Warehouses and food plants stack plastic totes on pallets and shelves by hand. The work injures backs and cannot keep up with the conveyors. They need a floor-standing palletizing robot arm, with its gripper, that lifts one full tote at a time, turns it and sets it down level.

The totes are the 400 × 600 mm Euro type: 396 to 400 mm wide over the rim and at most 375 mm under it. Ribs stand under each long rim, 60 mm either side of its middle. A tote must neither tilt in transit nor fall if power or air fails. Users also fit their own tools, so the tool flange is standard.

The robot works indoors in dust and splashes, several shifts a day, behind a fence. Its controller stands in a separate cabinet. It is a middle-priced machine: cost counts, but downtime costs more. The maker is a machine builder with a foundry. Its only mill for large pieces bores to 100 mm and taps to M8.

| Target | Value |
|---|---|
| Yearly volume | 1,000 |
| Payload, gripper included | 110 kg |
| Full tote | 75 kg |
| Reach from the turning axis | 2.4 m |
| Rim heights served, 1.4 m out | 0.3 to 2.0 m above floor |
| Turning range of the robot | at least 300° |
| Turning range of the tote | at least ±270° |
| Speed: robot / each arm / tote | at least 130 / 95 / 350°/s |
| Repeatability | ±0.5 mm |
| Foot on the floor | within a 1.1 m circle |
| Mass, all included | at most 1,400 kg |
| Supply | 400 V three-phase, 4 kW average; air at 6 bar |
| Tool flange | ISO 9409-1-125-6-M10 |
| Protection | IP54 |

---

## What the tote asks of the arm

The payload weighs 110 × 9.81 = 1,080 N. At 2.4 m it tips the robot with 2,590 N m at rest. In a swing at 145°/s (2.53 rad/s) it is pulled outward at 2.53² × 2.4 = 15.4 m/s². With the arms' own mass I estimate an overturning moment of 14 kN m in each cycle and 23 kN m in an emergency stop, both to be tested.

Four motions are enough: waist, lower arm, upper arm and tote. The tote never needs to tilt.

## Four choices that set the layout

| Question | Chosen | Alternative | Why it loses |
|---|---|---|---|
| What keeps the tote level? | Two levelling loops of rods | A driven tilt axis | It holds 1,080 N × 0.22 m = 237 N m all the time, more than the 220 N m of the tote's own drive, and a fault tilts the tote |
| Where is the upper arm's drive? | At the shoulder, through a crank and rod | At the elbow | Motor and reducer weigh 59 kg: 59 × 9.81 × 0.945 = 550 N m more on the lower arm's drive |
| How is the top shelf reached? | A 700 mm pedestal | Feet on the floor | The highest rim is then at 1.63 m |
| What lifts the tote? | Lips under the rim | Rubber pads alone | At friction 0.3 they hold 2 × 0.3 × 1,400 = 840 N against a weight of 736 N, which leaves little for acceleration |

## Link lengths

The shoulder lies 260 mm ahead of the waist axis, and the flange 220 mm ahead of the wrist pivot. The arms are 945 and 1,025 mm long. Opened to 155° they span 1,923 mm, so the reach is 260 + 1,923 + 220 = 2,403 mm.

Crank and upper-arm tail are both 380 mm. The angle between the arms stays within 25° to 155°, because the rod's force grows as this loop flattens. At the drive's peak it is 9,000 / (0.38 × sin 25°) = 56 kN. The rod's 58 × 42 mm shank sees about 24 MPa.

The levelling loops have short sides of 340 and 350 mm, set so that neither comes within 20° of lining up. Each rod is bored after welding, to ±0.05 mm between centres. With both rods 20° from lining up, these errors tilt a 600 mm tote by at most 600 × 0.05 × (1 / 340 + 1 / 350) / sin 20° = 0.5 mm. The loops' other bores, with position tolerances of 0.08 to 0.13 mm, add to this and are yet to be summed.

## Drives, axis by axis

Two equal shoulder drives face each other on the frame's cheeks, the left for the lower arm and the right for the crank. Output is motor torque × ratio × 0.77 to 0.85.

| Axis | Need | Motor, rated / peak | Ratio | Output, rated / peak | Reducer, rated / peak |
|---|---|---|---|---|---|
| 1, waist | about 1,200 kg m² (estimate) | 22 / 60 N m | 151 | 2,700 / 7,000 N m | 3,100 / 7,800 N m |
| 2, lower arm | holds 2,960 N m (estimate) | 22 / 60 | 185 | 3,450 / 9,000 | 3,700 / 9,300 |
| 3, upper arm | holds 1,900 N m (estimate) | 22 / 60 | 185 | 3,450 / 9,000 | 3,700 / 9,300 |
| 4, tote | about 3.3 kg m² for the tote | 4.8 / 14 | 57 | 220 / 650 | 410 / 1,000 |

The waist reaches full speed in about 0.4 s (7,000 / 1,200 = 5.8 rad/s²). There is no spring balancer: at rest, axis 2 needs an estimated 2,960 of its 3,450 N m. Motor heat over a whole cycle, with its accelerations, is still to be worked out. The shoulder motors' 32 N m brakes hold 32 × 185 = 5,920 N m. Cycloidal reducers bring their own main bearings, which carry the links. A ball bearing on the crank's spigot supports the lower arm's right hub.

## Carrying the moment to the floor

The waist reducer stands on a cast base, whose deck is 22 mm thick and 35 mm under the reducer. Eight M24 bolts on an 800 mm circle hold the base. The worst-placed bolt carries 2 × 14,000 / (8 × 0.4) = 8.75 kN of the cycle's moment. The pedestal's 8 mm shell, 960 mm across, sees 2 to 3 MPa in the cycle and 4 MPa in an emergency stop, away from its two hand openings, through which the floor anchors are reached. The stress at their edges and in the welds has yet to be calculated.

## Pieces, materials and processes

At 1,000 a year, sand casting suits the large hollow links: patterns pay for themselves, and welded boxes would need many seams near the bearings. Most cast outer walls have 1.2 to 3° of draft, and machined faces get 3 mm of stock. Seats over 100 mm are circle-milled, and threads over M8 are tapped in jigs.

| Pieces | Material | Process |
|---|---|---|
| Base, frame, covers, arms, crank, parallel rod | ductile iron | sand cast, milled |
| Elbow link, wrist housing | aluminium A356 | sand cast, milled |
| Levelling rods | S355 tube, cast steel eyes | sawn, welded, bored |
| Pedestal | steel S235 | cut, rolled, welded, faced |
| Pins and shafts | 42CrMo4 | turned, seats ground |
| Tool flange, centre tube, steel sleeves, rocker pivot | C45 | turned |
| Pinions | 16MnCr5 | turned, hobbed, case-hardened |
| Lids, shelf, brackets | steel DC01 | laser-cut, bent where needed |
| Gripper plate / hood / jaws | 6061 / 5052 / S235 | laser-cut, then milled / bent / left flat |

Motors, reducers, bearings, seals, air cylinders, the rotary air union and connectors are bought.

## A gripper that holds on without air

Two 63 mm cylinders pull the jaws in. With 20 mm rods, each gives 2,803 mm² × 0.5 MPa = 1,400 N at 5 bar. A rocker and two links make the jaws move alike, so they centre the tote and both cylinders resist a swing: 2,800 N against an estimated 1,860 N. The pads stand 390 mm apart when shut and so press on a 396 mm rim. The lips reach 9 mm further in and stay 378 mm apart, clear of the 375 mm wall. Notches in them take the ribs. Lock valves on the cylinders trap the air if the supply fails.

## Cables through a turning waist

Wires and air hose rise through the hollow waist, inside a steel tube that keeps the reducer's oil out. They lie loose over 320 mm there, so 165° of turn is about 520° per metre, within the resolver cables' 570° by under a tenth; their life must be tested. A swivel keeps twist out of the hose. Beyond, the harness runs inside both arms and bends close to each pivot. The elbow turns on two stub shafts, which leave its middle free.

## Order of assembly and service

1. Join waist reducer and frame, set them on the base, and screw the carrier from below. Fit the centre tube, then bolt the base to the pedestal.
2. Join crank and lower arm on the bench and lower them between the cheeks. Fit both shoulder drives from outside.
3. Hang the upper arm, parallel rod, wrist, elbow link and levelling rods.
4. Fit the gripper, lay the harness and close the base.

Each brake can be released alone by a button at the rear of the base; the arms must be propped first, or they drop. Gauge pins and grooves restore the zero of each axis.

## Check against the brief

| Target | Verdict |
|---|---|
| 1,000 a year | missed with one large mill: the frame alone takes an estimated 7.5 hours there, or 7,500 hours a year, and the other castings come on top; more mills are needed |
| 110 kg payload | missed until the roots of the lower arm's fork are thickened and their fatigue life is tested; axes 2 and 3 hold it at rest within rated torque, on estimated link masses |
| 75 kg tote | missed until the same fork roots are thickened and tested, as tote and gripper load them with 75 + 27 = 102 kg; of the 110 kg, 83 kg remain if the gripper weighs the estimated 27 kg; to be weighed |
| Reach 2.4 m | met, 2,403 mm |
| Rims at 0.3 to 2.0 m | met, 0.09 to 2.33 m |
| Robot turns 300° | met, 330° |
| Tote turns ±270° | met, ±300° |
| Speeds | met: 145 / 110 and 120 / 400°/s |
| ±0.5 mm | to be tested |
| Foot within 1.1 m | met, 976 mm |
| 1,400 kg | about 1,265 kg; to be weighed |
| 400 V, 4 kW; 6 bar | voltage and air met; average power to be tested |
| Tool flange | met: six M10 on 125 mm, 160 mm spigot, 80 mm recess, 10 mm dowel hole |
| IP54 | to be tested; the brake buttons are the likeliest leak and need sealing caps |
| Level, and no fall on failure | met for holding: linkage, lips, and brakes with 5,920 against 2,960 N m; stopping distance and the lock valves' leakage to be tested |
| Middle price | not costed; needs a costing before release |
| Several shifts a day | not shown; the life of reducers, bearings and harness must be worked out |

These weak spots stay open; the model still lacks the changes named here:

- The roots of the lower arm's fork see an estimated 80 ± 120 MPa, near the iron's fatigue limit. The first arm's endurance test must watch them. A break there would drop the upper arm and the tote, so before release the roots must be thickened to the safety factor usual for castings, and pass that test. Still to be worked out are the thickness of the fork's ears and the radius at their roots, from the stresses of lift and swing together, within the room that the upper arm and the levelling rods leave.
- A full-speed crash bends the waist's stop pin, which is then replaced; whether it stops the robot must be calculated too. At the drives' peak, with the arm's weight, (9,000 + 2,960) / 0.17 = 70 kN bends the arms' buffer pins to about 720 MPa, near the 750 MPa at which quenched and tempered 42CrMo4 yields; such a crash is worse. An arm could then run on past its range, so before release pins, buffers and the cast noses that strike them must be sized to stop it from full speed with full load, and crash-tested. This need is missed. Still to be worked out are the energy of arms, load and motors at full speed, the travel in which the buffers can take it, and the force that then falls on pins, noses and cheeks.
- Axis 4 has no hard stop. The gripper's union and slip ring can turn on, but a user's own cables would tear: a stop must be added, or a monitored limit in the controller.
- The harness is undivided, so a broken wire means changing all of it. As downtime costs more than parts, plugs must divide it before release.

design.py (build123d, millimetres) builds the pieces and their assembly, and ends with product, the parts list, where each made piece names the folder of its shop programs. Its other words: bodies: what moves as one, the first standing still; joins: how the copies of a body hold; joints: a tree, each at 0 in the pose drawn; stops: copies that meet at the end of a range; loops: pins that close a linkage; couples: gears, screws, belts and cables; order: each copy with the way it comes from, and how far; show: about six seconds of the product at work; stands: false if it is held, hung or bolted down; mounted: what a wall, door or bench holds; carries: the load of its use; yearly: how many are made in a year; spec: the ratings, loads, sizes and flows of such a product; drives: what moves each axis; tools: tool points with their payload; harnesses: wires and cables with their ends, holds and runs, cut to length; tolerances: datums, sizes and fits that matter, by piece. Part 1 of 5:

FILE: design.py
"""Four-axis palletizing robot, 110 kg at 2.4 m, on a round pedestal and with a tote gripper."""

import math
from functools import cache
from typing import NamedTuple

from build123d import *


# Pieces are drawn with x forward (along a link), y to the robot's left (along the pivots) and z up.
FORE, AFT, LEFT, RIGHT, UP, DOWN = (Vector(v) for v in ((1, 0, 0), (-1, 0, 0), (0, 1, 0), (0, -1, 0), (0, 0, 1), (0, 0, -1)))
SIDES = (1, -1)  # left, right
PITCH = {3: 0.5, 4: 0.7, 5: 0.8, 6: 1, 8: 1.25, 10: 1.5, 12: 1.75, 16: 2, 20: 2.5, 24: 3}
FINE_PITCH = 1.5  # of the slotted nuts and the round plugs
CLEARANCE = {3: 3.4, 4: 4.5, 5: 5.5, 6: 6.6, 8: 9, 10: 11, 12: 13.5, 16: 17.5, 24: 26}
STOCK = 3  # left on castings for machining
DRAFT = 2
LEAD_IN = 0.8
EDGE_BREAK, SHEET_BREAK = 0.3, 0.25  # on the cut edges that a hand meets
SLIP = 0.03  # off the shaft of a located fit
PILOT_SLIP = 0.02  # off the ground pilots of motors and reducers, which centre the pinions
TIGHT = 0.05  # interference of a press fit
DOWEL_TIGHT = 0.02


class Holes(NamedTuple):
    """Like holes: their mouths, the way out of the metal, diameter and depth."""
    at: list
    out: Vector
    d: float
    depth: float
    tapped: bool = False
    through: bool = False

    def below(self, d, depth, tapped=False, through=False):
        """The holes that go on from the floors of these."""
        return Holes([Vector(p) - self.out * self.depth for p in self.at], self.out, d, depth, tapped, through)

    def from_behind(self):
        """The same through holes, seen from their other mouths."""
        return self._replace(at=[Vector(p) - self.out * self.depth for p in self.at], out=-self.out)

    def places(self, lift=0):
        return [facing(Vector(p) + self.out * lift, self.out).location for p in self.at]


class Ring(NamedTuple):
    """A bearing, seal, nut or spacer."""
    bore: float
    d: float
    width: float


class Gear(NamedTuple):
    module: float
    teeth: int
    width: float

    @property
    def tip_d(self):
        return self.module * (self.teeth + 2)


class Motor(NamedTuple):
    square: float
    length: float
    flange: float
    spigot: float
    circle: float
    screw: int
    shaft: float
    shaft_length: float
    shaft_screw: int
    key: tuple  # DIN 6885: width, height, length
    sockets: tuple  # off the middle: power, resolver
    end_cover: float
    box: float  # the connector box's height


def facing(at, out):
    return Plane(at, x_dir=LEFT if abs(out.X) > 0.9 else FORE, z_dir=out)


def polar(r, angle):
    return r * math.cos(math.radians(angle)), r * math.sin(math.radians(angle))


def spaced(count, first=0):
    return [first + 360 * k / count for k in range(count)]


def round_z(d, angles, z, centre=(0, 0)):
    return [(centre[0] + u, centre[1] + v, z) for u, v in (polar(d / 2, a) for a in angles)]


def round_y(d, angles, y, centre=(0, 0)):
    return [(centre[0] + u, y, centre[1] + v) for u, v in (polar(d / 2, a) for a in angles)]


def on_y(centre, y):
    return centre[0], y, centre[1]


def both_sides(centre, half, d=0, depth=0, through=False):
    return {s: Holes([on_y(centre, s * half)], LEFT * s, d, depth, through=through) for s in SIDES}


def dowel_hole(at, out, dowel, depth=None):
    return Holes(at, out, dowel.d - DOWEL_TIGHT, depth or dowel.width / 2)


def board_holes(size, centre=(0, 0)):
    return [(centre[0] + i * (size[0] / 2 - 5), centre[1] + j * (size[1] / 2 - 5)) for i in SIDES for j in ((1, 0, -1) if size[1] > 100 else SIDES)]


def resolver_nets(axis):
    """Three pairs, each followed by its screen."""
    return [net for winding in ("EXC", f"SIN{axis}", f"COS{axis}") for net in (f"{winding}+", f"{winding}-", "GND")]


def centres(a, b):
    return a.module * (a.teeth + b.teeth) / 2


# ---- Axes and links
SHOULDER = (260, 742.5)
LOWER_ARM, UPPER_ARM, CRANK = 945, 1025, 380
LUG = polar(340, 150)  # short side of the lower levelling loop
HORN = polar(350, 40)  # short side of the upper levelling loop
FLANGE_X, FLANGE_Z = 220, -251.5  # from the wrist pivot
AXES = (1, 2, 3, 4)
RANGE = {1: (-165, 165), 2: (-40, 85), 3: (-20, 120), 4: (-300, 300)}
POSE = {1: 16, 2: 45, 3: 38, 4: 0}
HUB, ELBOW, TAIL, NOSE = (0, 0), (LOWER_ARM, 0), (-CRANK, 0), (UPPER_ARM, 0)

# ---- Motors, gears and bearings
MAIN_MOTOR = Motor(175, 270, 18, 114.3, 200, 12, 32, 39, 8, (10, 8, 22), (40, 8), 56, 8)
WRIST_MOTOR = Motor(115, 175, 12, 95, 130, 8, 19, 28, 6, (6, 6, 12), (-12, 20), 44, 22)
SPIGOT_LENGTH, SOCKET_LENGTH, MOTOR_SOCKETS = 7, 4, (27, 15)  # M23 and M12
WAIST_PINION, CENTRE_GEAR, WAIST_RATIO = Gear(3, 26, 32), Gear(3, 110, 28), 35.61
SHOULDER_PINION, SHOULDER_SPUR, SHOULDER_PINS = Gear(1.25, 18, 16), Gear(1.25, 72, 14), 46
WRIST_PINION, WRIST_SPUR, WRIST_PINS = Gear(1.25, 20, 12), Gear(1.25, 28, 10), 40
BACKLASH = 0.08  # of the module
PINION_START = 9  # from the motor's face
SUPPORT_BEARING = Ring(100, 150, 24)  # 6020
ELBOW_BEARING, ELBOW_SEAL, LINK_NUT = Ring(50, 80, 20), Ring(60, 80, 8), Ring(45, 65, 15.4)  # 32010, GUK 9
WRIST_BEARING, WRIST_SEAL, PIN_NUT = Ring(40, 68, 19), Ring(50, 68, 8), Ring(40, 58, 14)  # 32008, GUK 8
WRIST_INNER_SEAL = Ring(WRIST_BEARING.bore, 52, 5)
ROD_BEARING, ROD_CIRCLIP = Ring(40, 80, 28), Ring(73, 83.5, 2.5)  # BS2-2208, DIN 472
EYE_BEARING, EYE_CIRCLIP = Ring(30, 62, 25), Ring(56, 65, 2)  # BS2-2206, DIN 472
SLEEVE_SEAL, SLEEVE_BUSH = Ring(110, 130, 12), Ring(6.6, 10, 8)
SLEEVE_WASHER = Ring(6.4, 12, 1.6)
GROOVE_PLAY = 0.15
CORD, WAIST_FACE_RING, SHOULDER_FACE_RING = 3, 200, 204  # O-rings: the large ones' cord, the bores of those on the carriers' faces
CLINCH_NUT, CLINCH_SHANK = Ring(6, 11, 4), Ring(6, 8.7, 0.9)
CARRIER_DOWEL, TOOL_DOWEL = Ring(0, 12, 24), Ring(0, 10, 20)  # each clocks a link on its reducer

# ---- Pedestal
PEDESTAL_D, PEDESTAL_H = 960, 700
PEDESTAL_WALL, PEDESTAL_TOP, PEDESTAL_FACING, PEDESTAL_FOOT, WELD_LAND, SEAM_GAP = 8, 39, 1, 20, 8, 1
PEDESTAL_TOP_BORE, PEDESTAL_UNFACED_D, PEDESTAL_FOOT_BORE = 600, 690, 720
CLAMP_D = 8  # holes by which large pieces are screwed to the machine's table
PEDESTAL_CLAMPS = Holes(round_z(640, spaced(4), PEDESTAL_FACING), UP, CLAMP_D, PEDESTAL_TOP + PEDESTAL_FACING, through=True)
SHELL_H = PEDESTAL_H - PEDESTAL_TOP - PEDESTAL_FOOT
SEAM_ANGLE, HAND_HOLE, HAND_HOLE_CORNER, HAND_HOLE_Z, HAND_HOLE_ANGLES = 122, (340, 400), 60, 280, (50, 310)  # to reach the anchors
ANCHOR_CIRCLE = 820
ANCHORS = Holes(round_z(ANCHOR_CIRCLE, spaced(8), PEDESTAL_FOOT), UP, 26, PEDESTAL_FOOT, through=True)
PEDESTAL_FOOT_CLAMPS = ANCHORS._replace(at=round_z(ANCHOR_CIRCLE, spaced(4, 22.5), PEDESTAL_FOOT), d=CLAMP_D)
FOOT_CIRCLE, FOOT_ANGLES = 800, [q + a for q in spaced(4) for a in (37.5, 52.5)]
GUIDE_ANGLES = FOOT_ANGLES[::4]
GUIDE_D = 36
GUIDE_SLEEVE = Ring(26, GUIDE_D - 0.1, 18)
PEDESTAL_TAPS = Holes(round_z(FOOT_CIRCLE, FOOT_ANGLES, 0), UP, 24, PEDESTAL_TOP, True, True)
PEDESTAL_GUIDES = Holes(round_z(FOOT_CIRCLE, GUIDE_ANGLES, 0), UP, GUIDE_D, 8)

# ---- Base: z = 0 under its feet
BASE_FRONT, BASE_REAR, BASE_WALL = 400, -602, 14
SOLE_Z, FOOT_H, FOOT_R, DECK_Z, BOX_Z = 12, 52, 43, 200, 212
BASE_BODY = [(388, 175, 60), (200, 195, 50), (200, 348, 55), (-200, 348, 55), (-200, 195, 50), (-400, 175, 60)]  # left half: x, y, radius
BASE_BOX = [(-230, 198, 30), (-420, 198, 30), (-455, 274, 30), (BASE_REAR - 8, 274, 20)]
BASE_SIDE = [(-450, -20, 5), (450, -20, 5), (450, 45, 5), (215, DECK_Z, 120), (-450, DECK_Z, 5)]  # the front slopes down
BASE_TAPER, BELLY_D, DECK_UNDERSIDE = 8, 330, 165
DECK_WALL, DECK_BLEND = 22, 16  # the deck carries the overturning moment out to the walls, and meets them in a wide radius
BOX_MID = (SOLE_Z + BOX_Z) / 2
REAR_WINDOW, TOP_WINDOW, LID_X, LID_Z = (470, 136), (170, 290), -470, BOX_Z + 3
LID, COVER, LID_CORNER, WINDOW_CORNER = (222, 346), (560, 200), 12, 18
SHEET, GASKET, GASKET_SQUEEZED, REAR_GASKET, COVER_LEG = 3, 2, 1.7, (510, 182), 150
PANEL_X = BASE_REAR - GASKET_SQUEEZED - SHEET  # the connector cover's outer face
COVER_LINE = [(PANEL_X + x, s * (COVER[0] - SHEET) / 2) for x, s in ((COVER_LEG, 1), (SHEET / 2, 1), (SHEET / 2, -1), (COVER_LEG, -1))]
FOOT_SPOTS = Holes(round_z(FOOT_CIRCLE, FOOT_ANGLES, FOOT_H), UP, 56, 10)
FOOT_BOLT_LENGTH, FOOT_WASHER = 80, Ring(25, 44, 4)
FOOT_HOLES = FOOT_SPOTS.below(CLEARANCE[24], FOOT_H - FOOT_SPOTS.depth, through=True)
FOOT_GUIDES = Holes(round_z(FOOT_CIRCLE, GUIDE_ANGLES, 0), DOWN, GUIDE_D, 11)
BASE_CLAMPS = Holes(round_z(FOOT_CIRCLE - 120, spaced(4, 42) + spaced(4, 48), FOOT_H), UP, CLAMP_D, FOOT_H - SOLE_Z, through=True)
WAIST_SEAT = Holes([(0, 0, DECK_Z + 6)], UP, 280, 6)
SLEEVE_SEAL_SEAT = WAIST_SEAT.below(SLEEVE_SEAL.d, SLEEVE_SEAL.width + 1)
DECK_SPOTS = Holes(round_z(230, spaced(12, 15), DECK_UNDERSIDE), DOWN, 30, 2)
DECK_HOLES = DECK_SPOTS.below(CLEARANCE[16], DECK_Z - DECK_UNDERSIDE - DECK_SPOTS.depth, through=True)
DECK_DOWEL = dowel_hole([(115, 0, DECK_Z)], UP, CARRIER_DOWEL)
BASE_RIB, BASE_RIB_X, BASE_RIB_H = (190, 60), 260, 5
ZERO_MARK = 2  # width and depth of the grooves that stand in line at an axis's zero
BULKHEAD = Holes([(-320, 0, 88)], AFT, 68, 20, through=True)  # the wall that shuts the connector box off from the waist, with its cored hole
BUNDLE_D, ARM_BUNDLE_D = 28, 17  # the harness through axis 1, and in the arms
TRANSIT, TRANSIT_FLANGE = Ring(BUNDLE_D, BULKHEAD.d + 5, 30), Ring(BUNDLE_D, 82, 4)
LIFTING_BOSS_D, LIFTING_PLUG = 44, (28, 3, 12)  # for M20 eye bolts, DIN 580; the plug's head, its height, its thread's length
BASE_EYES = Holes([(x, s * 265, DECK_Z + 8) for x in (-120, 100) for s in SIDES], UP, 20, DECK_WALL + 8, True, True)
DECK_DRAIN_SPOT = Holes([(0, 86, DECK_UNDERSIDE)], DOWN, 24, 2)  # the lowest point of the waist's oil; a hose leads from it to the outlet
DECK_DRAIN = DECK_DRAIN_SPOT.below(12, DECK_HOLES.depth, True, True)
OUTLET_Z, DRAIN_FITTING, OUTLET_HEAD, OUTLET_BACK = 86, 22, 12, 30
OIL_OUTLET = Holes([(0, BASE_BODY[2][1] - (OUTLET_Z - SOLE_Z) * math.tan(math.radians(BASE_TAPER)), OUTLET_Z)], Vector(0, *polar(1, BASE_TAPER)), 16, 18, True, True)
STOP_R, STOP_D, STOP_H = 270, 40, 60
STOP_BUFFER = Ring(STOP_D - 0.5, 72, STOP_H - 2)  # the frame meets it 2 degrees past the range; a crash at speed bends the pin, which is then replaced
STOP_SEAT = Holes([(-STOP_R, 0, 262)], UP, 35, 36)
STOP_TAP = STOP_SEAT.below(10, 20, True)
LID_TAPS = Holes([(LID_X + x, y, LID_Z) for x in (-98, 98) for y in (-159, -53, 53, 159)], UP, 6, 10, True)
REAR_TAPS = Holes([(BASE_REAR, y, BOX_MID + z) for y in (-240, -120, 0, 120, 240) for z in (-80, 80)], AFT, 6, 10, True)
BELLY_D_OUT, BELLY_Z = 384, SOLE_Z - 2
BELLY_TAPS = Holes(round_z(358, spaced(6, 30), BELLY_Z), DOWN, 6, 16, True, True)
BELLY_DRAINS = Holes(round_z(280, spaced(6), BELLY_Z), UP, 8, SHEET, through=True)  # let out what falls through the waist
SOCKET_Y, SOCKET_SCREWS, SOCKET_FLANGE, SOCKET_BACK, PLUG_EXIT = 165, 64, 4, 18, (58, 0, 66)
POWER_THREAD, SIGNAL_THREAD, SOCKET_H, PLUG_LIFT = 48, 40, 28, 12  # neither plug fits the other socket
SOCKET_HOLES = [Holes([(PANEL_X, s * SOCKET_Y, BOX_MID + 14)], AFT, d - 2, SHEET, through=True) for s, d in zip(SIDES, (POWER_THREAD, SIGNAL_THREAD))]
SOCKET_SCREW_HOLES = Holes([(x, y + i * SOCKET_SCREWS / 2, z + j * SOCKET_SCREWS / 2) for hole in SOCKET_HOLES for x, y, z in hole.at for i in SIDES for j in SIDES], AFT, CLEARANCE[4], SHEET, through=True)
BUTTON_PITCH, BUTTON_Z = 25, BOX_MID + 40
BUTTON_HOLES = Holes([(PANEL_X, (2.5 - axis) * BUTTON_PITCH, BUTTON_Z) for axis in AXES], AFT, 7.2, SHEET, through=True)  # brake release
GUARD, GUARD_T, GUARD_CORNER = (130, 32), 15, 6  # each button lies 7 deep in its own well
GUARD_WELLS = Holes(BUTTON_HOLES.at, FORE, 18, GUARD_T, through=True)
GUARD_TAPS = Holes([(PANEL_X, s * 57, BUTTON_Z) for s in SIDES], FORE, 4, 10, True)
GUARD_HOLES = Holes(GUARD_TAPS.at, AFT, CLEARANCE[4], SHEET, through=True)
BUTTON_NUT, BUTTON_BACK, BUTTON_LUGS, EARTH_LUG, PLUG_TURNS = Ring(7, 10, 2.5), 14, 19, 2, (75, 10)
AIR_INLET, INLET_THREAD, INLET_BACK = Holes([(PANEL_X, 100, BUTTON_Z)], AFT, 16.5, SHEET, through=True), 16, 20
INLET_NUT = Ring(INLET_THREAD, 24, 8)
SHELF_Z, SHELF_LENGTH, SHELF_HALF, SHELF_LEG = 54, 200, 120, 36
SHELF_LINE = [(PANEL_X + 1.5 * SHEET, SHELF_Z + SHELF_LEG), (PANEL_X + 1.5 * SHEET, SHELF_Z - SHEET / 2), (PANEL_X + SHELF_LENGTH, SHELF_Z - SHEET / 2)]
SHELF_HOLES = Holes([(PANEL_X, y, SHELF_Z + 22) for y in (-90, 0, 90)], AFT, CLEARANCE[6], SHEET, through=True)
SHELF_NUTS = Holes([Vector(p) + FORE * 2 * SHEET for p in SHELF_HOLES.at], FORE, CLINCH_SHANK.d, SHEET, through=True)
STANDOFF_H, BOARD_T = 10, 1.6
MEASURING_BOARD, MEASURING_AT = (100, 130), (-465, -50)
BRAKE_BOARD, BRAKE_AT = (70, 70), (-450, 75)
RESOLVER_PLUGS = [(33, y) for y in (-41, -14, 14, 41)]
LINK_NETS, BRAKE_NETS = ["+24V", "TX+", "RX+", "GND", "TX-", "RX-"], ["RELEASE", "+24V_BR", "0V", "0V"]
BRAKE_AMPS = {1: 1, 2: 1, 3: 1, 4: 0.5}
BATTERY, BATTERY_AT, BATTERY_LUGS = (36, 72, 20), (-543, -50), 88
STANDOFF_TAPS = Holes([(x, y, SHELF_Z) for x, y in board_holes(MEASURING_BOARD, MEASURING_AT) + board_holes(BRAKE_BOARD, BRAKE_AT)], UP, 3, SHEET, True, True)
BATTERY_TAPS = Holes([(BATTERY_AT[0], BATTERY_AT[1] + s * BATTERY_LUGS / 2, SHELF_Z) for s in SIDES], UP, 3, SHEET, True, True)
EARTH_BOSS = Holes([(-480, 130, SOLE_Z + BASE_WALL + 6)], UP, 24, 2)  # spot-faced, and masked from the paint
EARTH_WASHER, EARTH_STUD_NUT = Ring(6.4, 11, 0.7), Ring(6, 10, 5.2)
COVER_EARTH = Holes([(PANEL_X + SHEET, 205, 64)], FORE, CLEARANCE[6], SHEET, through=True)  # a spot 20 across is masked from the powder on both faces
EARTH_POINTS = Holes([(-550, 85, SHELF_Z + CLINCH_NUT.width), Vector(EARTH_BOSS.at[0]) + UP * (EARTH_WASHER.width - EARTH_BOSS.depth)], UP, 0, 0)  # of the shelf and of the base
EARTH_NUT = Holes([Vector(EARTH_POINTS.at[0]) + DOWN * CLINCH_NUT.width], UP, CLINCH_SHANK.d, SHEET, through=True)
EARTH_TAP = EARTH_BOSS.below(6, EARTH_BOSS.at[0][2] - EARTH_BOSS.depth - SOLE_Z, True, True).from_behind()

# ---- Waist reducer and frame
WAIST_BODY_D, WAIST_FLANGE_D, WAIST_FLANGE_T, WAIST_BORE = 340, 394, 25, 114
FRAME_FOOT_Z, FRAME_DECK_Z, FRAME_PAD_Z, DRUM_R = 315, 440, 445, 200
GEAR_ROOM_Z, CENTRE_GEAR_Z = 410, 372
CHEEK_IN, CHEEK_OUT, CHEEK_R, CHEEK_EDGE, CHEEK_ROOT_Z = 144, 225, 198, 24, 345
CHEEK_FRONT = [(330, 375, 40), (*SHOULDER, CHEEK_R)]  # circles that the outline runs round; a negative one is hollow
LEFT_CHEEK = [(5, 375, 40), *CHEEK_FRONT]
LUG_AT = (SHOULDER[0] + LUG[0], SHOULDER[1] + LUG[1])
RIGHT_CHEEK = [(-45, 375, 40), *CHEEK_FRONT, (*LUG_AT, 54), (-330, 690, -300)]
CHEEK_POCKETS = {1: [(45, 490, 24), (255, 510, 28), (*SHOULDER, -200), (72, 600, 18)],
                 -1: [(-10, 490, 24), (255, 510, 28), (*SHOULDER, -200), (15, 810, 28)]}
CHEEK_RELIEF = [(320, 490, 24), (*SHOULDER, CHEEK_R - 16)]
CHEEK_RELIEFS = {1: [(40, 490, 28), *CHEEK_RELIEF], -1: [(-14, 490, 28), *CHEEK_RELIEF, (*LUG_AT, 38), (-330, 690, -316)]}
CHEEK_WELL = [(30, 430, 12), (100, 392, 12), (135, 392, 12), (275, 455, 12), (275, 510, 12), (30, 510, 12)]  # cores out the cheek's root
CHEEK_WALL, CHEEK_POCKET_Y, CABLE_HOLE_AT = 66, 203, (235, 509)
CABLE_HOLES = both_sides(CABLE_HOLE_AT, CHEEK_OUT, 40, CHEEK_OUT - CHEEK_POCKET_Y, True)
GROMMET, GROMMET_FLANGE = Ring(30, 41.2, 16), Ring(30, 48, 3)
CHEEK_CLAMPS = {s: Holes([on_y(p, s * CHEEK_OUT) for p in ((50, 495), (385, 625), (15, 800))[:2 + (s < 0)]], LEFT * s, CLAMP_D, CHEEK_WALL, through=True) for s in SIDES}
FLOOR_WELL = (56, 230)
FLOOR_DRAIN = Holes([(222, y, 402) for y in (-90, -70, -50, 50, 70, 90)], UP, CLAMP_D, 42, through=True)
CHEEK_NOTCH = (48, 40, 22, 18)  # high, wide, deep, degrees above level
WAIST_MOTOR_ANGLE = 128
WAIST_MOTOR_AT = polar(centres(WAIST_PINION, CENTRE_GEAR), WAIST_MOTOR_ANGLE)
MOTOR_PAD = (184, 184), 26  # its sides, its corners
PINION_ROOM, PINION_ROOM_Z = ((150, 150), 14), 360  # cores out the motor's pad to an even wall
WAIST_PILOT = Holes([(0, 0, FRAME_FOOT_Z)], DOWN, WAIST_BODY_D, 22)
WAIST_TAPS = Holes(round_z(368, spaced(20, 9), FRAME_FOOT_Z), DOWN, 12, 23, True)
WAIST_MOTOR_SEAT = Holes([(*WAIST_MOTOR_AT, FRAME_PAD_Z)], UP, MAIN_MOTOR.spigot, 10)
WAIST_MOTOR_TAPS = Holes(round_z(MAIN_MOTOR.circle, spaced(4, 45), FRAME_PAD_Z, WAIST_MOTOR_AT), UP, 12, 20, True)
SLEEVE_SEAT = Holes([(0, 0, FRAME_PAD_Z)], UP, SLEEVE_SEAL.bore, FRAME_PAD_Z - GEAR_ROOM_Z, through=True)
SLEEVE_TAPS = Holes(round_z(128, spaced(4), FRAME_PAD_Z), UP, 6, 12, True)
SLEEVE_CORED_D, SLEEVE_RING_Z, SLEEVE_FLANGE_D, TUBE_FLANGE_T = 72, -15, 144, 6
FRAME_BRACKET_AT = (130, -25, FRAME_PAD_Z)
FRAME_PLUGS = Holes([(-70, -105, FRAME_PAD_Z), (-135, -35, FRAME_PAD_Z)], UP, 12, FRAME_PAD_Z - GEAR_ROOM_Z, True, True)  # fill and vent
# With all axes at zero the robot hangs level from the two eyes on the cheeks; the one on the deck levels frame and base before the arms are on
CHEEK_EYES = Holes([(185, s * 184, 958.5) for s in SIDES], UP, BASE_EYES.d, 30, True)  # cast level with the lug: upside down, the frame stands on these three
DECK_EYE = Holes([(-150, 22, 460)], UP, BASE_EYES.d, CHEEK_EYES.depth, True)
SYNC_PAD, SYNC_TAPS = (56, 30), Holes([(x, -212, 338) for x in (-16, 16)], RIGHT, 6, 10, True)  # takes the calibration tool of axis 1

# ---- Shoulder: y from the middle plane
OUTPUT_Y, CARRIER_END_Y, CASE_END_Y, MOTOR_Y = 135, 215, 243, 300
CARRIER_D, CASE_D, CASE_FLANGE_D, CASE_FLANGE_Y, COVER_Y = 220, 250, 300, 203, 228
CASE_CIRCLE, CASE_ANGLES = 278, spaced(16, 11.25)
POST_CIRCLE, POST_ANGLES, POST_SEAT_Y = 180, [q + a for q in spaced(3, 60) for a in (-18, 0, 18)], 198
CHEEK_RECESS = both_sides(SHOULDER, CHEEK_OUT, CASE_FLANGE_D + 2, CHEEK_OUT - CASE_FLANGE_Y)
# The left pilot locates axis 2. The right one is wide, so that the crank's reducer finds its place on the support bearing before its screws clamp it
CASE_FLOAT = 0.5
CHEEK_PILOT = {s: CHEEK_RECESS[s].below(CASE_D + CASE_FLOAT * (s < 0), 20) for s in SIDES}
CHEEK_CORED_D = CASE_D - 2 * STOCK
CHEEK_TAPS = {s: Holes(round_y(CASE_CIRCLE, CASE_ANGLES, s * CASE_FLANGE_Y, SHOULDER), LEFT * s, 12, 24, True) for s in SIDES}
BUFFER, BUFFER_CIRCLE, NOSE_R, OVERTRAVEL = Ring(29.5, 70, 42), 340, 22, 2
ARM_NOSES, CRANK_NOSES = (44, -44), (225, 178)  # degrees round each hub; they meet the buffers past the low and the high end of the range
NOSE_LEAD = OVERTRAVEL + round(2 * math.degrees(math.asin((BUFFER.d / 2 + NOSE_R) / BUFFER_CIRCLE)))
BUFFER_ANGLES = {s: [upright - limit + nose + way * NOSE_LEAD for limit, nose, way in zip(RANGE[axis], noses, SIDES)]
                 for s, axis, noses, upright in ((1, 2, ARM_NOSES, 90), (-1, 3, CRANK_NOSES, 0))}
BUFFER_SPOTS = {s: Holes(round_y(BUFFER_CIRCLE, BUFFER_ANGLES[s], s * CHEEK_OUT, SHOULDER), LEFT * s, 34, 25) for s in SIDES}
BUFFER_HOLES = {s: BUFFER_SPOTS[s].below(30, CHEEK_OUT - CHEEK_IN - BUFFER_SPOTS[s].depth, through=True) for s in SIDES}
# With axes 2 and 3 at zero, a gauge pin goes through each cheek into a nose
GAUGE_CIRCLE, GAUGE_D, GAUGE_DEPTH = 344, 8, 15
CHEEK_GAUGES = {s: Holes(round_y(GAUGE_CIRCLE, (90 + ARM_NOSES[0], CRANK_NOSES[1]), s * CHEEK_OUT, SHOULDER), LEFT * s, GAUGE_D, CHEEK_WALL, through=True) for s in SIDES}
CHEEK_PAD_Y = -230  # the pads lie level with the lug's face, and the frame rests on them while its left cheek is bored
CHEEK_PAD_TAPS = Holes([(x, CHEEK_PAD_Y, z) for x in (42, 78) for z in (820, 856)], RIGHT, 8, 12, True)
CHEEK_FEET = Holes([on_y(p, CHEEK_PAD_Y) for p in ((10, 440), (322, 556))], RIGHT, 0, 0)
COVER_R, COVER_TOP_R, COVER_H = 166, 118, MOTOR_Y - COVER_Y
COVER_FLAT = CASE_FLANGE_D / 2  # on top of the right cover, it clears the lower levelling rod while the arm's buffer gives
COVER_PILOT = Holes([(0, 0, 0)], DOWN, CASE_D, CASE_END_Y - COVER_Y + 1)
COVER_SPOTS = Holes(round_z(CASE_CIRCLE, CASE_ANGLES, COVER_H), UP, 22, COVER_H - 35)
COVER_HOLES = COVER_SPOTS.below(CLEARANCE[12], COVER_H - COVER_SPOTS.depth, through=True)
COVER_MOTOR_SEAT = Holes([(0, 0, COVER_H)], UP, MAIN_MOTOR.spigot, 20, through=True)
COVER_MOTOR_TAPS = Holes(round_z(MAIN_MOTOR.circle, spaced(4, 45), COVER_H), UP, 12, 25, True)
COVER_PLUGS = Holes(round_z(196, (90, 270), COVER_H), UP, 12, 14, True)
OIL_WAY_D = 8

# ---- Lower arm and crank: the origin on axis 2
HUB_R, HUB_FACE_Y, HUB_GAP, ARM_WALL = 130, 139, (-42, 85), 14
LOWER_SIDE = [(*HUB, HUB_R), (780, -972, -900), (*ELBOW, 78), (760, 660, -600), (380, -828, 900), (245, 272, -200)]
LOWER_PLAN = [(-200, -81, 5), (340, -81, 400), (660, -119, 400), (1100, -119, 5), (1100, 119, 5), (560, 119, 300), (380, 136, 300), (-200, 136, 5)]
FORK_IN, FORK_OUT, FORK_ROOT, FORK_CORNER = 79, 122, (678, 732), 36  # root: at the front, at the back
# The box's walls thicken into a bulkhead, which ties the solid ears together; the harness passes through its window
BOX_END, ARM_WINDOW, ARM_WINDOW_AT = 676, (80, 54), (14, -6)
ROOM_PLAN = [(140, HUB_GAP[0], 10), (215, -135, 20), (560, -135, 20), (BOX_END, -60, 25), (BOX_END, 70, 25), (615, 150, 20), (215, 150, 20), (140, HUB_GAP[1], 10)]
# The box's front and back also thicken toward the hubs, where the gap's corners carry the side load of a swing
ROOM_SIDE = [(100, -80, 5), (464, -100, 5), (BOX_END, -48, 18), (BOX_END, 34, 18), (468, 77, 5), (100, 48, 5)]
HUB_GAP_CORNER = 25
HUB_DISH = Holes([(0, HUB_GAP[1], 0)], RIGHT, 140, 20)
BACK_HOLE, BACK_HOLE_D = (490, 0), 56
# The parallel rod's eyes meet two buffers on the arm's back, 2 degrees past the least and the greatest angle between the arms
ARMS_APART, ELBOW_BUFFER = 25, (80, 110, 22)
EYE_STOP = polar(CRANK, ARMS_APART - OVERTRAVEL)
ROD_EYE_FLAT = 51.5  # where the vises grip
BACK_PADS = Holes([(round(x) - 15, 0, round(EYE_STOP[1] - ROD_EYE_FLAT) - ELBOW_BUFFER[2]) for x in (EYE_STOP[0], LOWER_ARM - EYE_STOP[0])], UP, 0, 0)
ELBOW_BUFFER_SPOTS = Holes([(-28, y, ELBOW_BUFFER[2]) for y in (-26, 26)], UP, 15, ELBOW_BUFFER[2] - 4)
ELBOW_BUFFER_HOLES = ELBOW_BUFFER_SPOTS.below(CLEARANCE[8], ELBOW_BUFFER[2] - ELBOW_BUFFER_SPOTS.depth, through=True)
BACK_TAPS = Holes([Vector(pad) + p[:2] for pad in BACK_PADS.at for p in ELBOW_BUFFER_SPOTS.at], UP, 8, 26, True, True)
ARM_PILOT = Holes([(0, HUB_FACE_Y, 0)], LEFT, CARRIER_D, HUB_FACE_Y - OUTPUT_Y)
ARM_TAPS = Holes(round_y(POST_CIRCLE, POST_ANGLES, OUTPUT_Y), LEFT, 16, 31, True)
HUB_DOWEL_DEPTH = 16  # the hubs' dowels are pressed in on the bench, so deep that they pass between the cheeks
ARM_DOWEL, CRANK_DOWEL = (dowel_hole([(POST_CIRCLE / 2, s * OUTPUT_Y, 0)], LEFT * s, CARRIER_DOWEL, HUB_DOWEL_DEPTH) for s in SIDES)
ARM_NOSE_Y = (84, 133)
ARM_GAUGE = Holes(round_y(GAUGE_CIRCLE, ARM_NOSES[:1], ARM_NOSE_Y[1]), LEFT, GAUGE_D, GAUGE_DEPTH)
CRANK_GAUGE = Holes(round_y(GAUGE_CIRCLE, CRANK_NOSES[1:], STOCK - HUB_FACE_Y), RIGHT, GAUGE_D, GAUGE_DEPTH)
SUPPORT_SEAT = Holes([(0, -84, 0)], RIGHT, SUPPORT_BEARING.d - TIGHT / 2, SUPPORT_BEARING.width + 1)
SUPPORT_Y, SUPPORT_FLOAT = -83, 3  # the reducers locate arm and crank, so this bearing floats on its spigot
SUPPORT_SPIGOT = Holes([(0, SUPPORT_Y + SUPPORT_BEARING.width, 0)], LEFT, SUPPORT_BEARING.bore - SLIP, SUPPORT_BEARING.width + SUPPORT_FLOAT)
FORK_BORES = both_sides(ELBOW, FORK_OUT, ELBOW_SEAL.bore, FORK_OUT - FORK_IN, True)
SHAFT_CIRCLE, SHAFT_FLANGE_D, SHAFT_FLANGE_T = 86, 112, 14
SHIM = Ring(ELBOW_SEAL.bore + 1, SHAFT_FLANGE_D - 2, 0.5)  # picked from 0.2 to 0.8 to centre the arm and preload its bearings
SHAFT_SEAT_Y = FORK_OUT + SHIM.width
FORK_TAPS = {s: Holes(round_y(SHAFT_CIRCLE, spaced(6), s * FORK_OUT, ELBOW), LEFT * s, 8, 18, True) for s in SIDES}
CRANK_IN_Y, CRANK_PARTING, CLEVIS_IN, CLEVIS_OUT, PIN_D = -89, -127, 28, 62, 50
CRANK_LUGS = [(*polar(BUFFER_CIRCLE / 2, a), NOSE_R) for a in CRANK_NOSES]
CRANK_SIDE = [(*HUB, HUB_R), (-156, 66, -38), CRANK_LUGS[1], (-228, 44, -46), (*TAIL, 50), (-270, -34, 72), (-178, -152, -40), CRANK_LUGS[0], (-69, -154, -38)]
CRANK_PLAN = [(160, -136, 5), (160, CRANK_IN_Y, 5), (-212, CRANK_IN_Y, 30), (-275, 59, 40), (-460, 59, 5), (-460, -59, 5), (-335, -59, 30), (-250, -136, 90)]
# A gusset on the inside of the neck carries the fork's offset; it lies clear of the folded lower arm
GUSSET_SIDE = [(-270, -66, 28), (-122, -98, 14), (-216, -34, 24), (-270, -26, 24)]
GUSSET_PLAN = [(-90, -112, 5), (-90, -88, 5), (-300, 36, 5), (-300, -40, 20), (-225, -112, 20)]
NECK_POCKET = [(-268, -54, 24), (-222, -58, 20)]
CRANK_PILOT = Holes([(0, -HUB_FACE_Y, 0)], RIGHT, CARRIER_D, HUB_FACE_Y - OUTPUT_Y)
CRANK_TAPS = Holes(round_y(POST_CIRCLE, POST_ANGLES, -OUTPUT_Y), RIGHT, ARM_TAPS.d, ARM_TAPS.depth, True)
CLEVIS_FACES = both_sides(TAIL, CLEVIS_OUT, PIN_D, CLEVIS_OUT - CLEVIS_IN, True)
CLEVIS_BORE = Holes([on_y(TAIL, -CLEVIS_OUT)], RIGHT, PIN_D, 2 * CLEVIS_OUT, through=True)

# ---- Upper arm: the origin on the elbow
UPPER_HALF, UPPER_WALL, UPPER_HUB_Y, NOSE_Y, WAY_HALF = 70, 9, 74, 72, 33
UPPER_SIDE = [(*TAIL, 47), (-190, -222, -200), (*HUB, 80), (215, -272, -250), (*NOSE, 57), (70, -250, 400)]
UPPER_PLAN = [(1150, UPPER_HALF, 5), (-110, UPPER_HALF, 300), (-310, 59, 300), (-480, 59, 5)]
# The tapered bearings squeeze both windows, so these end round, and in walls that thicken toward them
UPPER_WINDOW_END = 30
ELBOW_WINDOW = [(-130, 60, 35), (-150, -150, 35), (190, -150, 35), (165, 60, 35)]
NOSE_WINDOW = [(930, -110, 35), (1130, -110, 35), (1130, 130, 35), (855, 130, 35)]
UPPER_ROOM_PLAN = [(960, 20, 8), (850, 80, 20), (-280, 80, 20), (-310, 30, 10)]
UPPER_ROOM_SIDE = [(-340, -50, 5), (-160, 0, 100), (0, -42, 100), (185, 0, 100), (600, -90, 100), (900, -25, 100), (1000, -25, 5),
                   (1000, 54, 5), (860, 54, 100), (300, 220, 5), (-340, 220, 5)]
ELBOW_SEATS = both_sides(HUB, UPPER_HUB_Y, ELBOW_BEARING.d - TIGHT, ELBOW_BEARING.width + ELBOW_SEAL.width + 1)
NOSE_SEATS = both_sides(NOSE, NOSE_Y, WRIST_BEARING.d - TIGHT, WRIST_BEARING.width + WRIST_SEAL.width + 1)
ELBOW_RELIEFS = {s: ELBOW_SEATS[s].below(72, 3) for s in SIDES}
NOSE_RELIEFS = {s: NOSE_SEATS[s].below(61, 2) for s in SIDES}
NOSE_SEAL_SEATS = {s: NOSE_RELIEFS[s].below(WRIST_INNER_SEAL.d, WRIST_INNER_SEAL.width) for s in SIDES}
NOSE_HOLES = {s: NOSE_SEAL_SEATS[s].below(42, abs(NOSE_SEAL_SEATS[s].at[0].Y) - WRIST_INNER_SEAL.width - WAY_HALF, through=True) for s in SIDES}

# ---- Cable brackets
BRACKET_W, BRACKET_FOOT, BRACKET_H, FINGER = 44, 60, 58, (28, 40)
BRACKET_NUTS = Holes([(0, y, 0) for y in (-15, 15)], DOWN, CLINCH_SHANK.d, SHEET, through=True)
BRACKET_HOLES = Holes([(x, 0, SHEET) for x in (-13, 13)], UP, CLEARANCE[6], SHEET, through=True)
BRACKET_BACK = 36  # from the holes' middle to the upright's outer face
BRACKET_LAND = 7  # of wall left under a screw's head
# A rubber-lined clip is screwed to each finger; in the upper arm, whose windows are narrow, it takes the lower hole
CLIP_X, CLIP_LEVELS, CLIP_W, CLIP_WALL, CLIP_TAB, CLIP_REACH = 38, (29, 47), 18, 3, (15, 2), 12  # reach: from the screw to the bundle's skin
CLIP_NUTS = Holes([(CLIP_X, BRACKET_BACK, z) for z in CLIP_LEVELS], LEFT, CLINCH_SHANK.d, SHEET, through=True)
CLIPS = [(BUNDLE_D, CLIP_LEVELS[1]), *((ARM_BUNDLE_D, CLIP_LEVELS[k]) for k in (1, 1, 0, 0, 1))]  # bore and level, from the deck to the wrist
BRACKET_LINE = [(BRACKET_BACK - BRACKET_FOOT, SHEET / 2), (BRACKET_BACK - SHEET / 2, SHEET / 2), (BRACKET_BACK - SHEET / 2, BRACKET_H)]
FRAME_BRACKET_TAPS = Holes([Vector(FRAME_BRACKET_AT) + (p[0], 0, 0) for p in BRACKET_HOLES.at], UP, 6, 12, True)
LOWER_BRACKETS = [(300, 136, -20), (596, 119, -24)]  # on the arm's outer face
UPPER_BRACKETS = [(290, -UPPER_HALF, 52), (820, -UPPER_HALF, 10)]
LOWER_BRACKET_SPOTS = Holes([(x, y, z + p[1]) for x, y, z in LOWER_BRACKETS for p in BRACKET_NUTS.at], LEFT, 16, ARM_WALL - BRACKET_LAND)
BRACKET_PAD = 3
UPPER_BRACKET_SPOTS = Holes([(x, y - BRACKET_PAD, z + p[1]) for x, y, z in UPPER_BRACKETS for p in BRACKET_NUTS.at], RIGHT, 16, BRACKET_PAD + UPPER_WALL - BRACKET_LAND)
# The screws' holes run on through the far wall, to hold each arm on the machine
LOWER_CLAMPS, UPPER_CLAMPS = (Holes(h.at, h.out, CLEARANCE[6], width, through=True) for h, width in ((LOWER_BRACKET_SPOTS, 238), (UPPER_BRACKET_SPOTS, 2 * UPPER_HALF + BRACKET_PAD)))

# ---- Rods and elbow link
ROD_HALF, ROD_EYE_R, ROD_SHANK = 23, 53, 29
ROD_WASHER = Ring(PIN_D + 0.4, 92, CLEVIS_IN - ROD_HALF - 0.3)  # keeps the rod from rolling on its bearings; faced to suit the cast fork
ROD_SEATS = Holes([on_y(HUB, ROD_HALF), on_y(ELBOW, ROD_HALF)], LEFT, ROD_BEARING.d - TIGHT / 2, ROD_HALF + ROD_BEARING.width / 2)
ROD_HOLES = ROD_SEATS.below(ROD_CIRCLIP.bore, 2 * ROD_HALF - ROD_SEATS.depth, through=True)
EYE_HALF, EYE_R, EYE_NECK, EYE_GAP = 20, 50, 95, 3
EYE_WASHER, EYE_PLAY = Ring(52, 78, 2), 0.3  # keeps a levelling rod from rolling on its bearings
TUBE_D, TUBE_WALL = 42, 4
EYE_SEAT = Holes([on_y(HUB, EYE_HALF)], LEFT, EYE_BEARING.d - TIGHT / 2, EYE_HALF + EYE_BEARING.width / 2)
EYE_HOLE = EYE_SEAT.below(EYE_CIRCLIP.bore, 2 * EYE_HALF - EYE_SEAT.depth, through=True)
EYE_SPIGOT = (TUBE_D - 2 * TUBE_WALL - 0.5, 10)
ROD_CENTRES_BAND = 0.05  # plus or minus; the eyes are bored once each rod is welded, as these lengths keep the flange level
LINK_Y, LINK_HALF, LINK_WEB, LINK_HUB = -205, 25, 16, (33, -53)
EYE_OFFSET = EYE_GAP + EYE_HALF
UPPER_ROD_Y, LOWER_ROD_Y = LINK_Y + LINK_HALF + EYE_OFFSET, LINK_Y - LINK_HALF - EYE_OFFSET
LINK_SIDE = [(*HUB, 66), (*HORN, 46), (-105, 1103, -900), (*LUG, 46)]
LINK_PANEL = [(0, 45, 60), (195, 178, 10), (-15, 158, 500), (-215, 155, 10)]
LINK_SEATS = {1: Holes([on_y(HUB, LINK_HUB[0])], LEFT, ELBOW_BEARING.d - TIGHT, 29), -1: Holes([on_y(HUB, LINK_HUB[1])], RIGHT, ELBOW_BEARING.d - TIGHT, 45)}
LINK_HOLE = LINK_SEATS[1].below(72, LINK_HUB[0] - LINK_HUB[1] - LINK_SEATS[1].depth - LINK_SEATS[-1].depth, through=True)
LINK_CLAMPS = Holes([on_y(p, -LINK_WEB) for p in ((0, 82), (150, 160), (-160, 142))], RIGHT, CLAMP_D, 2 * LINK_WEB, through=True)
LINK_CAP = Ring(0, ELBOW_BEARING.d, 6)
PIN_PILOT_D = 25
PIN_SEATS = {name: Holes([at], out, PIN_PILOT_D, 18) for name, at, out in (
    ("frame", on_y(LUG_AT, LINK_Y - LINK_HALF), RIGHT), ("link rear", on_y(LUG, -LINK_HALF), RIGHT),
    ("link front", on_y(HORN, LINK_HALF), LEFT), ("wrist", on_y(HORN, UPPER_ROD_Y + EYE_OFFSET), RIGHT))}

# ---- Wrist: the origin on its pivot
EAR_IN, EAR_OUT, EAR_R, POT_R = 77, 123, 54, 116
AXIS_4 = (FLANGE_X, 0)
WRIST_MOTOR_Z, WRIST_FLOOR_Z, WRIST_SEAT_Z, WRIST_SKIRT_Z = -106, -110, -180, -207
WRIST_KEEL = [(*HUB, EAR_R), (135, -128, 50)]
LEFT_EAR = [*WRIST_KEEL, (235, -143, 35), (190, -48, -58)]
RIGHT_EAR = [*WRIST_KEEL, (262, -148, 30), (*HORN, 56), (88, 62, -42)]
HORN_PANEL = [(128, -130, 25), (250, -130, 25), (268, 185, 14), (128, 5, 40)]
SKIRT_PAD = (102, 84, 17)  # on the skirt's front: from axis 4, wide, high
WRIST_CASE_D, WRIST_FLANGE_D, WRIST_FLANGE_T, WRIST_CARRIER_D = 130, 159, 16, 104
EAR_BORES = both_sides(HUB, EAR_OUT, PIN_D, EAR_OUT - EAR_IN, True)
WRIST_CLAMPS = {s: Holes([on_y(p, s * EAR_OUT) for p in ((70, -60), (240, 110))[:1 + (s < 0)]], LEFT * s, CLAMP_D, EAR_OUT - EAR_IN, through=True) for s in SIDES}
WRIST_RECESS = Holes([(*AXIS_4, WRIST_SKIRT_Z)], DOWN, WRIST_FLANGE_D + 3, WRIST_SEAT_Z - WRIST_SKIRT_Z)
WRIST_PILOT = WRIST_RECESS.below(WRIST_CASE_D, 16)
WRIST_MOTOR_BORE = Holes([(*AXIS_4, WRIST_MOTOR_Z)], UP, WRIST_MOTOR.spigot, 24, through=True)
WRIST_TAPS = Holes(round_z(146, spaced(12, 15), WRIST_SEAT_Z, AXIS_4), DOWN, 6, 16, True)
WRIST_MOTOR_TAPS = Holes(round_z(WRIST_MOTOR.circle, spaced(4, 45), WRIST_MOTOR_Z, AXIS_4), UP, 8, 16, True)
WRIST_PLUG_SPOTS = both_sides((FLANGE_X, -154), EAR_OUT - 3, 22, 7)
WRIST_PLUGS = {s: WRIST_PLUG_SPOTS[s].below(12, 14, True) for s in SIDES}
LOCK_Y, LOCK_GROOVE = 98, Ring(47, PIN_D, 11)  # the lock screw bites below the shaft's seat
LOCK_SPOT = Holes([(0, -LOCK_Y, EAR_R)], UP, 16, 9)
LOCK_SCREW_LENGTH = 20
LOCK_TAP = LOCK_SPOT.below(10, EAR_R - LOCK_SPOT.depth - PIN_D / 2 + 2, True, True)
STAY_TAPS = Holes([(FLANGE_X + 84, y, WRIST_FLOOR_Z) for y in (-14, 14)], UP, 6, 12, True)
WRIST_BRACKET_AT = (134, 34, WRIST_FLOOR_Z)
WRIST_BRACKET_TAPS = Holes([Vector(WRIST_BRACKET_AT) + (p[0], 0, 0) for p in BRACKET_HOLES.at], UP, 6, 12, True)

# ---- Tool disc, ISO 9409-1-125-6-M10: z = 0 on its face
DISC_D, DISC_T, DISC_SPIGOT = 200, 38, (160, 8)
DISC_RECESS = Holes([(0, 0, 0)], DOWN, 80, 8)
DISC_PILOT = Holes([(0, 0, DISC_T)], UP, WRIST_CARRIER_D, 4)
DISC_TAPS = Holes(round_z(125, spaced(6, 30), 0), DOWN, 10, 21, True)
DISC_DOWEL = Holes(round_z(125, [0], 0), DOWN, 10, 12)
DISC_SPOTS = Holes(round_z(58, spaced(6), DISC_RECESS.depth), DOWN, 18, 11)
DISC_HOLES = DISC_SPOTS.below(CLEARANCE[10], DISC_T - DISC_PILOT.depth - DISC_RECESS.depth - DISC_SPOTS.depth, through=True)
DISC_CARRIER_DOWEL = dowel_hole(round_z(84, [90], DISC_T - DISC_PILOT.depth), UP, TOOL_DOWEL)
DISC_DRAIN = DISC_RECESS.below(20, DISC_T - DISC_PILOT.depth - DISC_RECESS.depth, through=True)  # round the wrist reducer's drain plug

DISC_MARK, SKIRT_MARK, DECK_MARK = [(x, 0, DISC_T) for x in (85, 104)], [(FLANGE_X + x, 0, WRIST_SKIRT_Z) for x in (78, 100)], [(x, 0, WAIST_SEAT.at[0][2]) for x in (160, 200)]

# ---- Tote gripper: z = 0 on the flange
PLATE, PLATE_T, PLATE_TOP, PLATE_CORNER = (260, 400), 15, 3, 20
PLATE_UNDER = PLATE_TOP - PLATE_T
UNION, UNION_SPLIT_D, UNION_PAD = Ring(206, 300, 38), 252, 152
CYLINDER, CYLINDER_Y, PISTON_D, STROKE, YOKE = (162, 99, 78), 79, 63, 50, (6, 16)  # yoke: its gap and thickness
JAW_Y = CYLINDER_Y + CYLINDER[1] + sum(YOKE)
CYLINDER_Z = PLATE_UNDER - CYLINDER[2] / 2
JAW_W, JAW_TOP, JAW_BOTTOM, JAW_T, JAW_CORNER = 230, PLATE_UNDER - 1, -179, 8, 3
# Euro totes of 400 x 600 are 396 to 400 over the rim and 375 at most under it. The pads close to 390 on the rim; the lips are then 378 to 382 apart, clear of the wall
JAW_LIP, JAW_PAD, JAW_PAD_T, JAW_PAD_CORNER = 14, (210, 60), 5, 5  # the lip is a square bar
LIP_Z = JAW_BOTTOM + 5
JAW_PAD_Z = LIP_Z + JAW_LIP + 0.5 + JAW_PAD[1] / 2
LIP_NOTCH, LIP_NOTCHES = (16, 9), (-60, 60)  # take the ribs under the tote's rim, so that it cannot slide along the jaws
LIP_TAPS = Holes([(x, JAW_Y, LIP_Z + JAW_LIP / 2) for x in (-90, -30, 30, 90)], LEFT, 6, JAW_LIP, True, True)
HOOD_HALF, HOOD_T = 168, 2
PLATE_SEAT = Holes([(0, 0, PLATE_TOP)], UP, DISC_SPIGOT[0], PLATE_TOP)
PLATE_HOLES = Holes(DISC_TAPS.at, UP, CLEARANCE[10], -PLATE_UNDER, through=True)
PLATE_DOWEL = dowel_hole(DISC_DOWEL.at, UP, TOOL_DOWEL)
PLATE_KNOCK_OUT = Holes(DISC_DOWEL.at, UP, CLEARANCE[6], -PLATE_UNDER, through=True)  # the pin stands on the step, and is driven out through here
DIAMOND = (7, 14)  # diagonals of the flats on the gripper dowel's head
UNION_HOLES = Holes(round_z(229, (39, 141, 219, 321), PLATE_TOP), UP, CLEARANCE[6], PLATE_T, through=True)
AIR_HOLES = Holes(round_z(229, (11, 21, 191, 201), PLATE_TOP), UP, 16, PLATE_T, through=True)
SENSOR_PORTS = Holes(round_z(229, spaced(2, 31), PLATE_TOP), UP, AIR_HOLES.d, PLATE_T, through=True)  # the slip ring's sockets
SLIP_RING_SOCKET = Vector(*polar(1, -35))  # which way it faces
CYLINDER_SCREWS = [(x, CYLINDER_Y + y) for x in (-33, 33) for y in (22, 72)]
CYLINDER_SPOTS = Holes([(x, s * y, PLATE_TOP) for s in SIDES for x, y in CYLINDER_SCREWS], UP, 16, 9)
CYLINDER_HOLES = CYLINDER_SPOTS.below(CLEARANCE[8], PLATE_T - CYLINDER_SPOTS.depth, through=True)
JAW_HOLES = Holes([(x, JAW_Y + JAW_T, CYLINDER_Z + z) for x in (-30, 30) for z in (-25, 22)], LEFT, CLEARANCE[8], JAW_T, through=True)
HOOD_Z = PLATE_UNDER - CYLINDER[2] - HOOD_T
HOOD_HOLES = Holes([(x, s * (CYLINDER_Y + 47), HOOD_Z) for s in SIDES for x in (-33, 33)], DOWN, CLEARANCE[6], HOOD_T, through=True)
UNION_MID = PLATE_TOP + UNION.width / 2
STAY_W = 50
STAY_HOLES = Holes([(FLANGE_X + UNION_PAD + SHEET, y, FLANGE_Z + UNION_MID) for y in (-14, 14)], FORE, CLEARANCE[6], SHEET, through=True)
STAY_LINE = [(STAY_TAPS.at[0][0] - 12, WRIST_FLOOR_Z + SHEET / 2), (FLANGE_X + UNION_PAD + SHEET / 2, WRIST_FLOOR_Z + SHEET / 2), (FLANGE_X + UNION_PAD + SHEET / 2, FLANGE_Z + UNION_MID - 13)]
HOOD_LINE = [(s * (PLATE[0] - HOOD_T) / 2, z) for s, z in ((1, PLATE_UNDER - 1), (1, HOOD_Z + HOOD_T / 2), (-1, HOOD_Z + HOOD_T / 2), (-1, PLATE_UNDER - 1))]
# A rocker and two links make the jaws move alike, so that they centre the tote and both cylinders hold it in a swing
ROCKER_R, ROCKER_HUB_R, ROCKER_Z, JAW_LINK, JAW_LINK_R = 108, 24, -32, 178, 11  # z: the rocker's underside
ROCKER_BUSH, ROCKER_BUSH_FLANGE, ROCKER_CIRCLIP = Ring(30, 34, 7), Ring(30, 42, 2), Ring(28.6, 38, 1.5)
LINK_BUSH, LINK_BUSH_FLANGE, SHOULDER_SCREW = Ring(10, 12, 9), Ring(10, 18, 1), (10.2, 13)  # ISO 7379: lengths of shoulder and thread
ROCKER_SEAT = Holes([(0, 0, ROCKER_Z + JAW_T)], UP, ROCKER_BUSH.d, JAW_T, through=True)
ROCKER_TAPS = Holes(round_z(2 * ROCKER_R, spaced(2), ROCKER_Z + JAW_T), UP, 8, JAW_T, True, True)
JAW_LINK_SEATS = Holes([(x, 0, -LINK_BUSH_FLANGE.width) for x in (0, JAW_LINK)], UP, LINK_BUSH.d, JAW_T, through=True)
JAW_LUG, JAW_LUG_X = (25, 32, 15), -97
JAW_LINK_ANGLE = math.degrees(math.acos((ROCKER_R + JAW_LUG_X) / JAW_LINK))
LUG_PIN_TAP = Holes([(JAW_LUG_X, polar(JAW_LINK, JAW_LINK_ANGLE)[1], ROCKER_Z)], DOWN, ROCKER_TAPS.d, JAW_LUG[2], True, True)
LUG_TAPS = Holes([(JAW_LUG_X + x, JAW_Y, ROCKER_Z + JAW_LUG[2] / 2) for x in (-6, 6)], LEFT, 6, 10, True)
# The jaw switch reports 'open' at 50 of stroke and 'gripping' from 2 to 6, which neither shut jaws nor a lip on the rim give; the tote sensor looks down through the hood
JAW_SWITCH, JAW_SWITCH_Y, JAW_SWITCH_Z = (6, 56, 10), CYLINDER_Y + 50, CYLINDER_Z - 22
JAW_SWITCH_HOLE = Holes([(-CYLINDER[0] / 2 - JAW_SWITCH[0], JAW_SWITCH_Y, JAW_SWITCH_Z)], AFT, CLEARANCE[3], JAW_SWITCH[0], through=True)
TOTE_SENSOR, TOTE_SENSOR_X, TOTE_SENSOR_Z = (32, 11, 20), -32, CYLINDER_Z - 25
TOTE_SENSOR_HOLES = Holes([(TOTE_SENSOR_X + x, CYLINDER_Y - TOTE_SENSOR[1], TOTE_SENSOR_Z + 6) for x in (-12.7, 12.7)], RIGHT, CLEARANCE[3], TOTE_SENSOR[1], through=True)
HOOD_EYE = Holes([(TOTE_SENSOR_X, CYLINDER_Y - TOTE_SENSOR[1] / 2, HOOD_Z)], DOWN, 22, HOOD_T, through=True)
LOCK_VALVE, LOCK_VALVE_Y = (22, 50, 60), CYLINDER_Y + 60
LOCK_VALVE_HOLES = Holes([(CYLINDER[0] / 2 + LOCK_VALVE[0], LOCK_VALVE_Y + y, CYLINDER_Z) for y in (-16, 16)], FORE, CLEARANCE[5], LOCK_VALVE[0], through=True)
LOCK_VALVE_PORTS = [((CYLINDER[0] + LOCK_VALVE[0]) / 2, LOCK_VALVE_Y - LOCK_VALVE[1] / 2 - 12, CYLINDER_Z + z) for z in (-21, 0)]
VALVE = (90, 34, 32)
VALVE_HOLES = Holes([(x, -UNION_PAD - VALVE[1], UNION_MID) for x in (-16, 16)], RIGHT, CLEARANCE[5], VALVE[1], through=True)  # NAMUR
VALVE_PORTS = [(x, -UNION_PAD - VALVE[1] - 12, UNION_MID) for x in (32, -32)]  # air, coil

# ---- Turned pieces: the z at which they start, then each diameter with the z at which it ends
LINK_PIN_THREAD, EYE_WASHER_Z = 20, EYE_OFFSET + EYE_HALF + EYE_PLAY
LINK_PIN = (-44, (LINK_PIN_THREAD, -21), (16.4, -16), (PIN_PILOT_D - SLIP, 0.5), (EYE_BEARING.bore - SLIP, EYE_OFFSET + EYE_BEARING.width / 2),
            (38, EYE_WASHER_Z - 2), (EYE_WASHER.bore - 0.2, EYE_WASHER_Z + EYE_WASHER.width), (EYE_WASHER.d, 53), (44, 56))
LINK_PIN_HOLES = Holes(round_z(62, spaced(2, 45), 53), UP, 6, 4)  # for a pin spanner
LINK_SPACER = (0, (52, 8), (38, EYE_OFFSET - EYE_BEARING.width / 2))  # its foot spreads the pin's preload, from 200 N m, on the aluminium
LINK_SPACER_BORE = (0, (EYE_BEARING.bore, LINK_SPACER[-1][1]))
PIN_TAPS = {name: seat.below(LINK_PIN_THREAD, depth, True, name != "frame") for (name, seat), depth in zip(PIN_SEATS.items(), (31, 32, 32, 39))}
WRIST_BEARING_Y = NOSE_Y - WRIST_SEAL.width - 1  # the outer faces of the pair
ELBOW_BEARING_Y = UPPER_HUB_Y - ELBOW_SEAL.width - 1
NUT_PLAY, NUT_PROUD = 2, 3  # the nut tightens on the sleeve, not on the fork; the thread runs on through its locking ring
WRIST_SHIM = Ring(PIN_D, 62, NUT_PLAY - 0.1)  # picked, once the bearings are set, to fill the gap between nut and ear


def clevis_pin(half, shoulder, fit, head, *groove):
    """A pin through a fork, z = 0 in the fork's middle: thread, relief, bearing seat, seat in the first ear, head."""
    return (-half - NUT_PLAY - PIN_NUT.width - NUT_PROUD, (PIN_NUT.bore, -half - 1), (PIN_NUT.bore - 2.4, -half + 3), (PIN_NUT.bore - SLIP, shoulder), *groove, (PIN_D + fit, half), (head, half + 7))


ROD_PIN = clevis_pin(CLEVIS_OUT, ROD_BEARING.width / 2, TIGHT, 62)
WRIST_SHAFT = clevis_pin(EAR_OUT, WRIST_BEARING_Y, -SLIP, 78, (PIN_D - SLIP, LOCK_Y - LOCK_GROOVE.width / 2), (LOCK_GROOVE.bore, LOCK_Y + LOCK_GROOVE.width / 2))
ROD_SLEEVE = Ring(PIN_NUT.bore, PIN_D - SLIP, CLEVIS_OUT + NUT_PLAY - ROD_BEARING.width / 2)
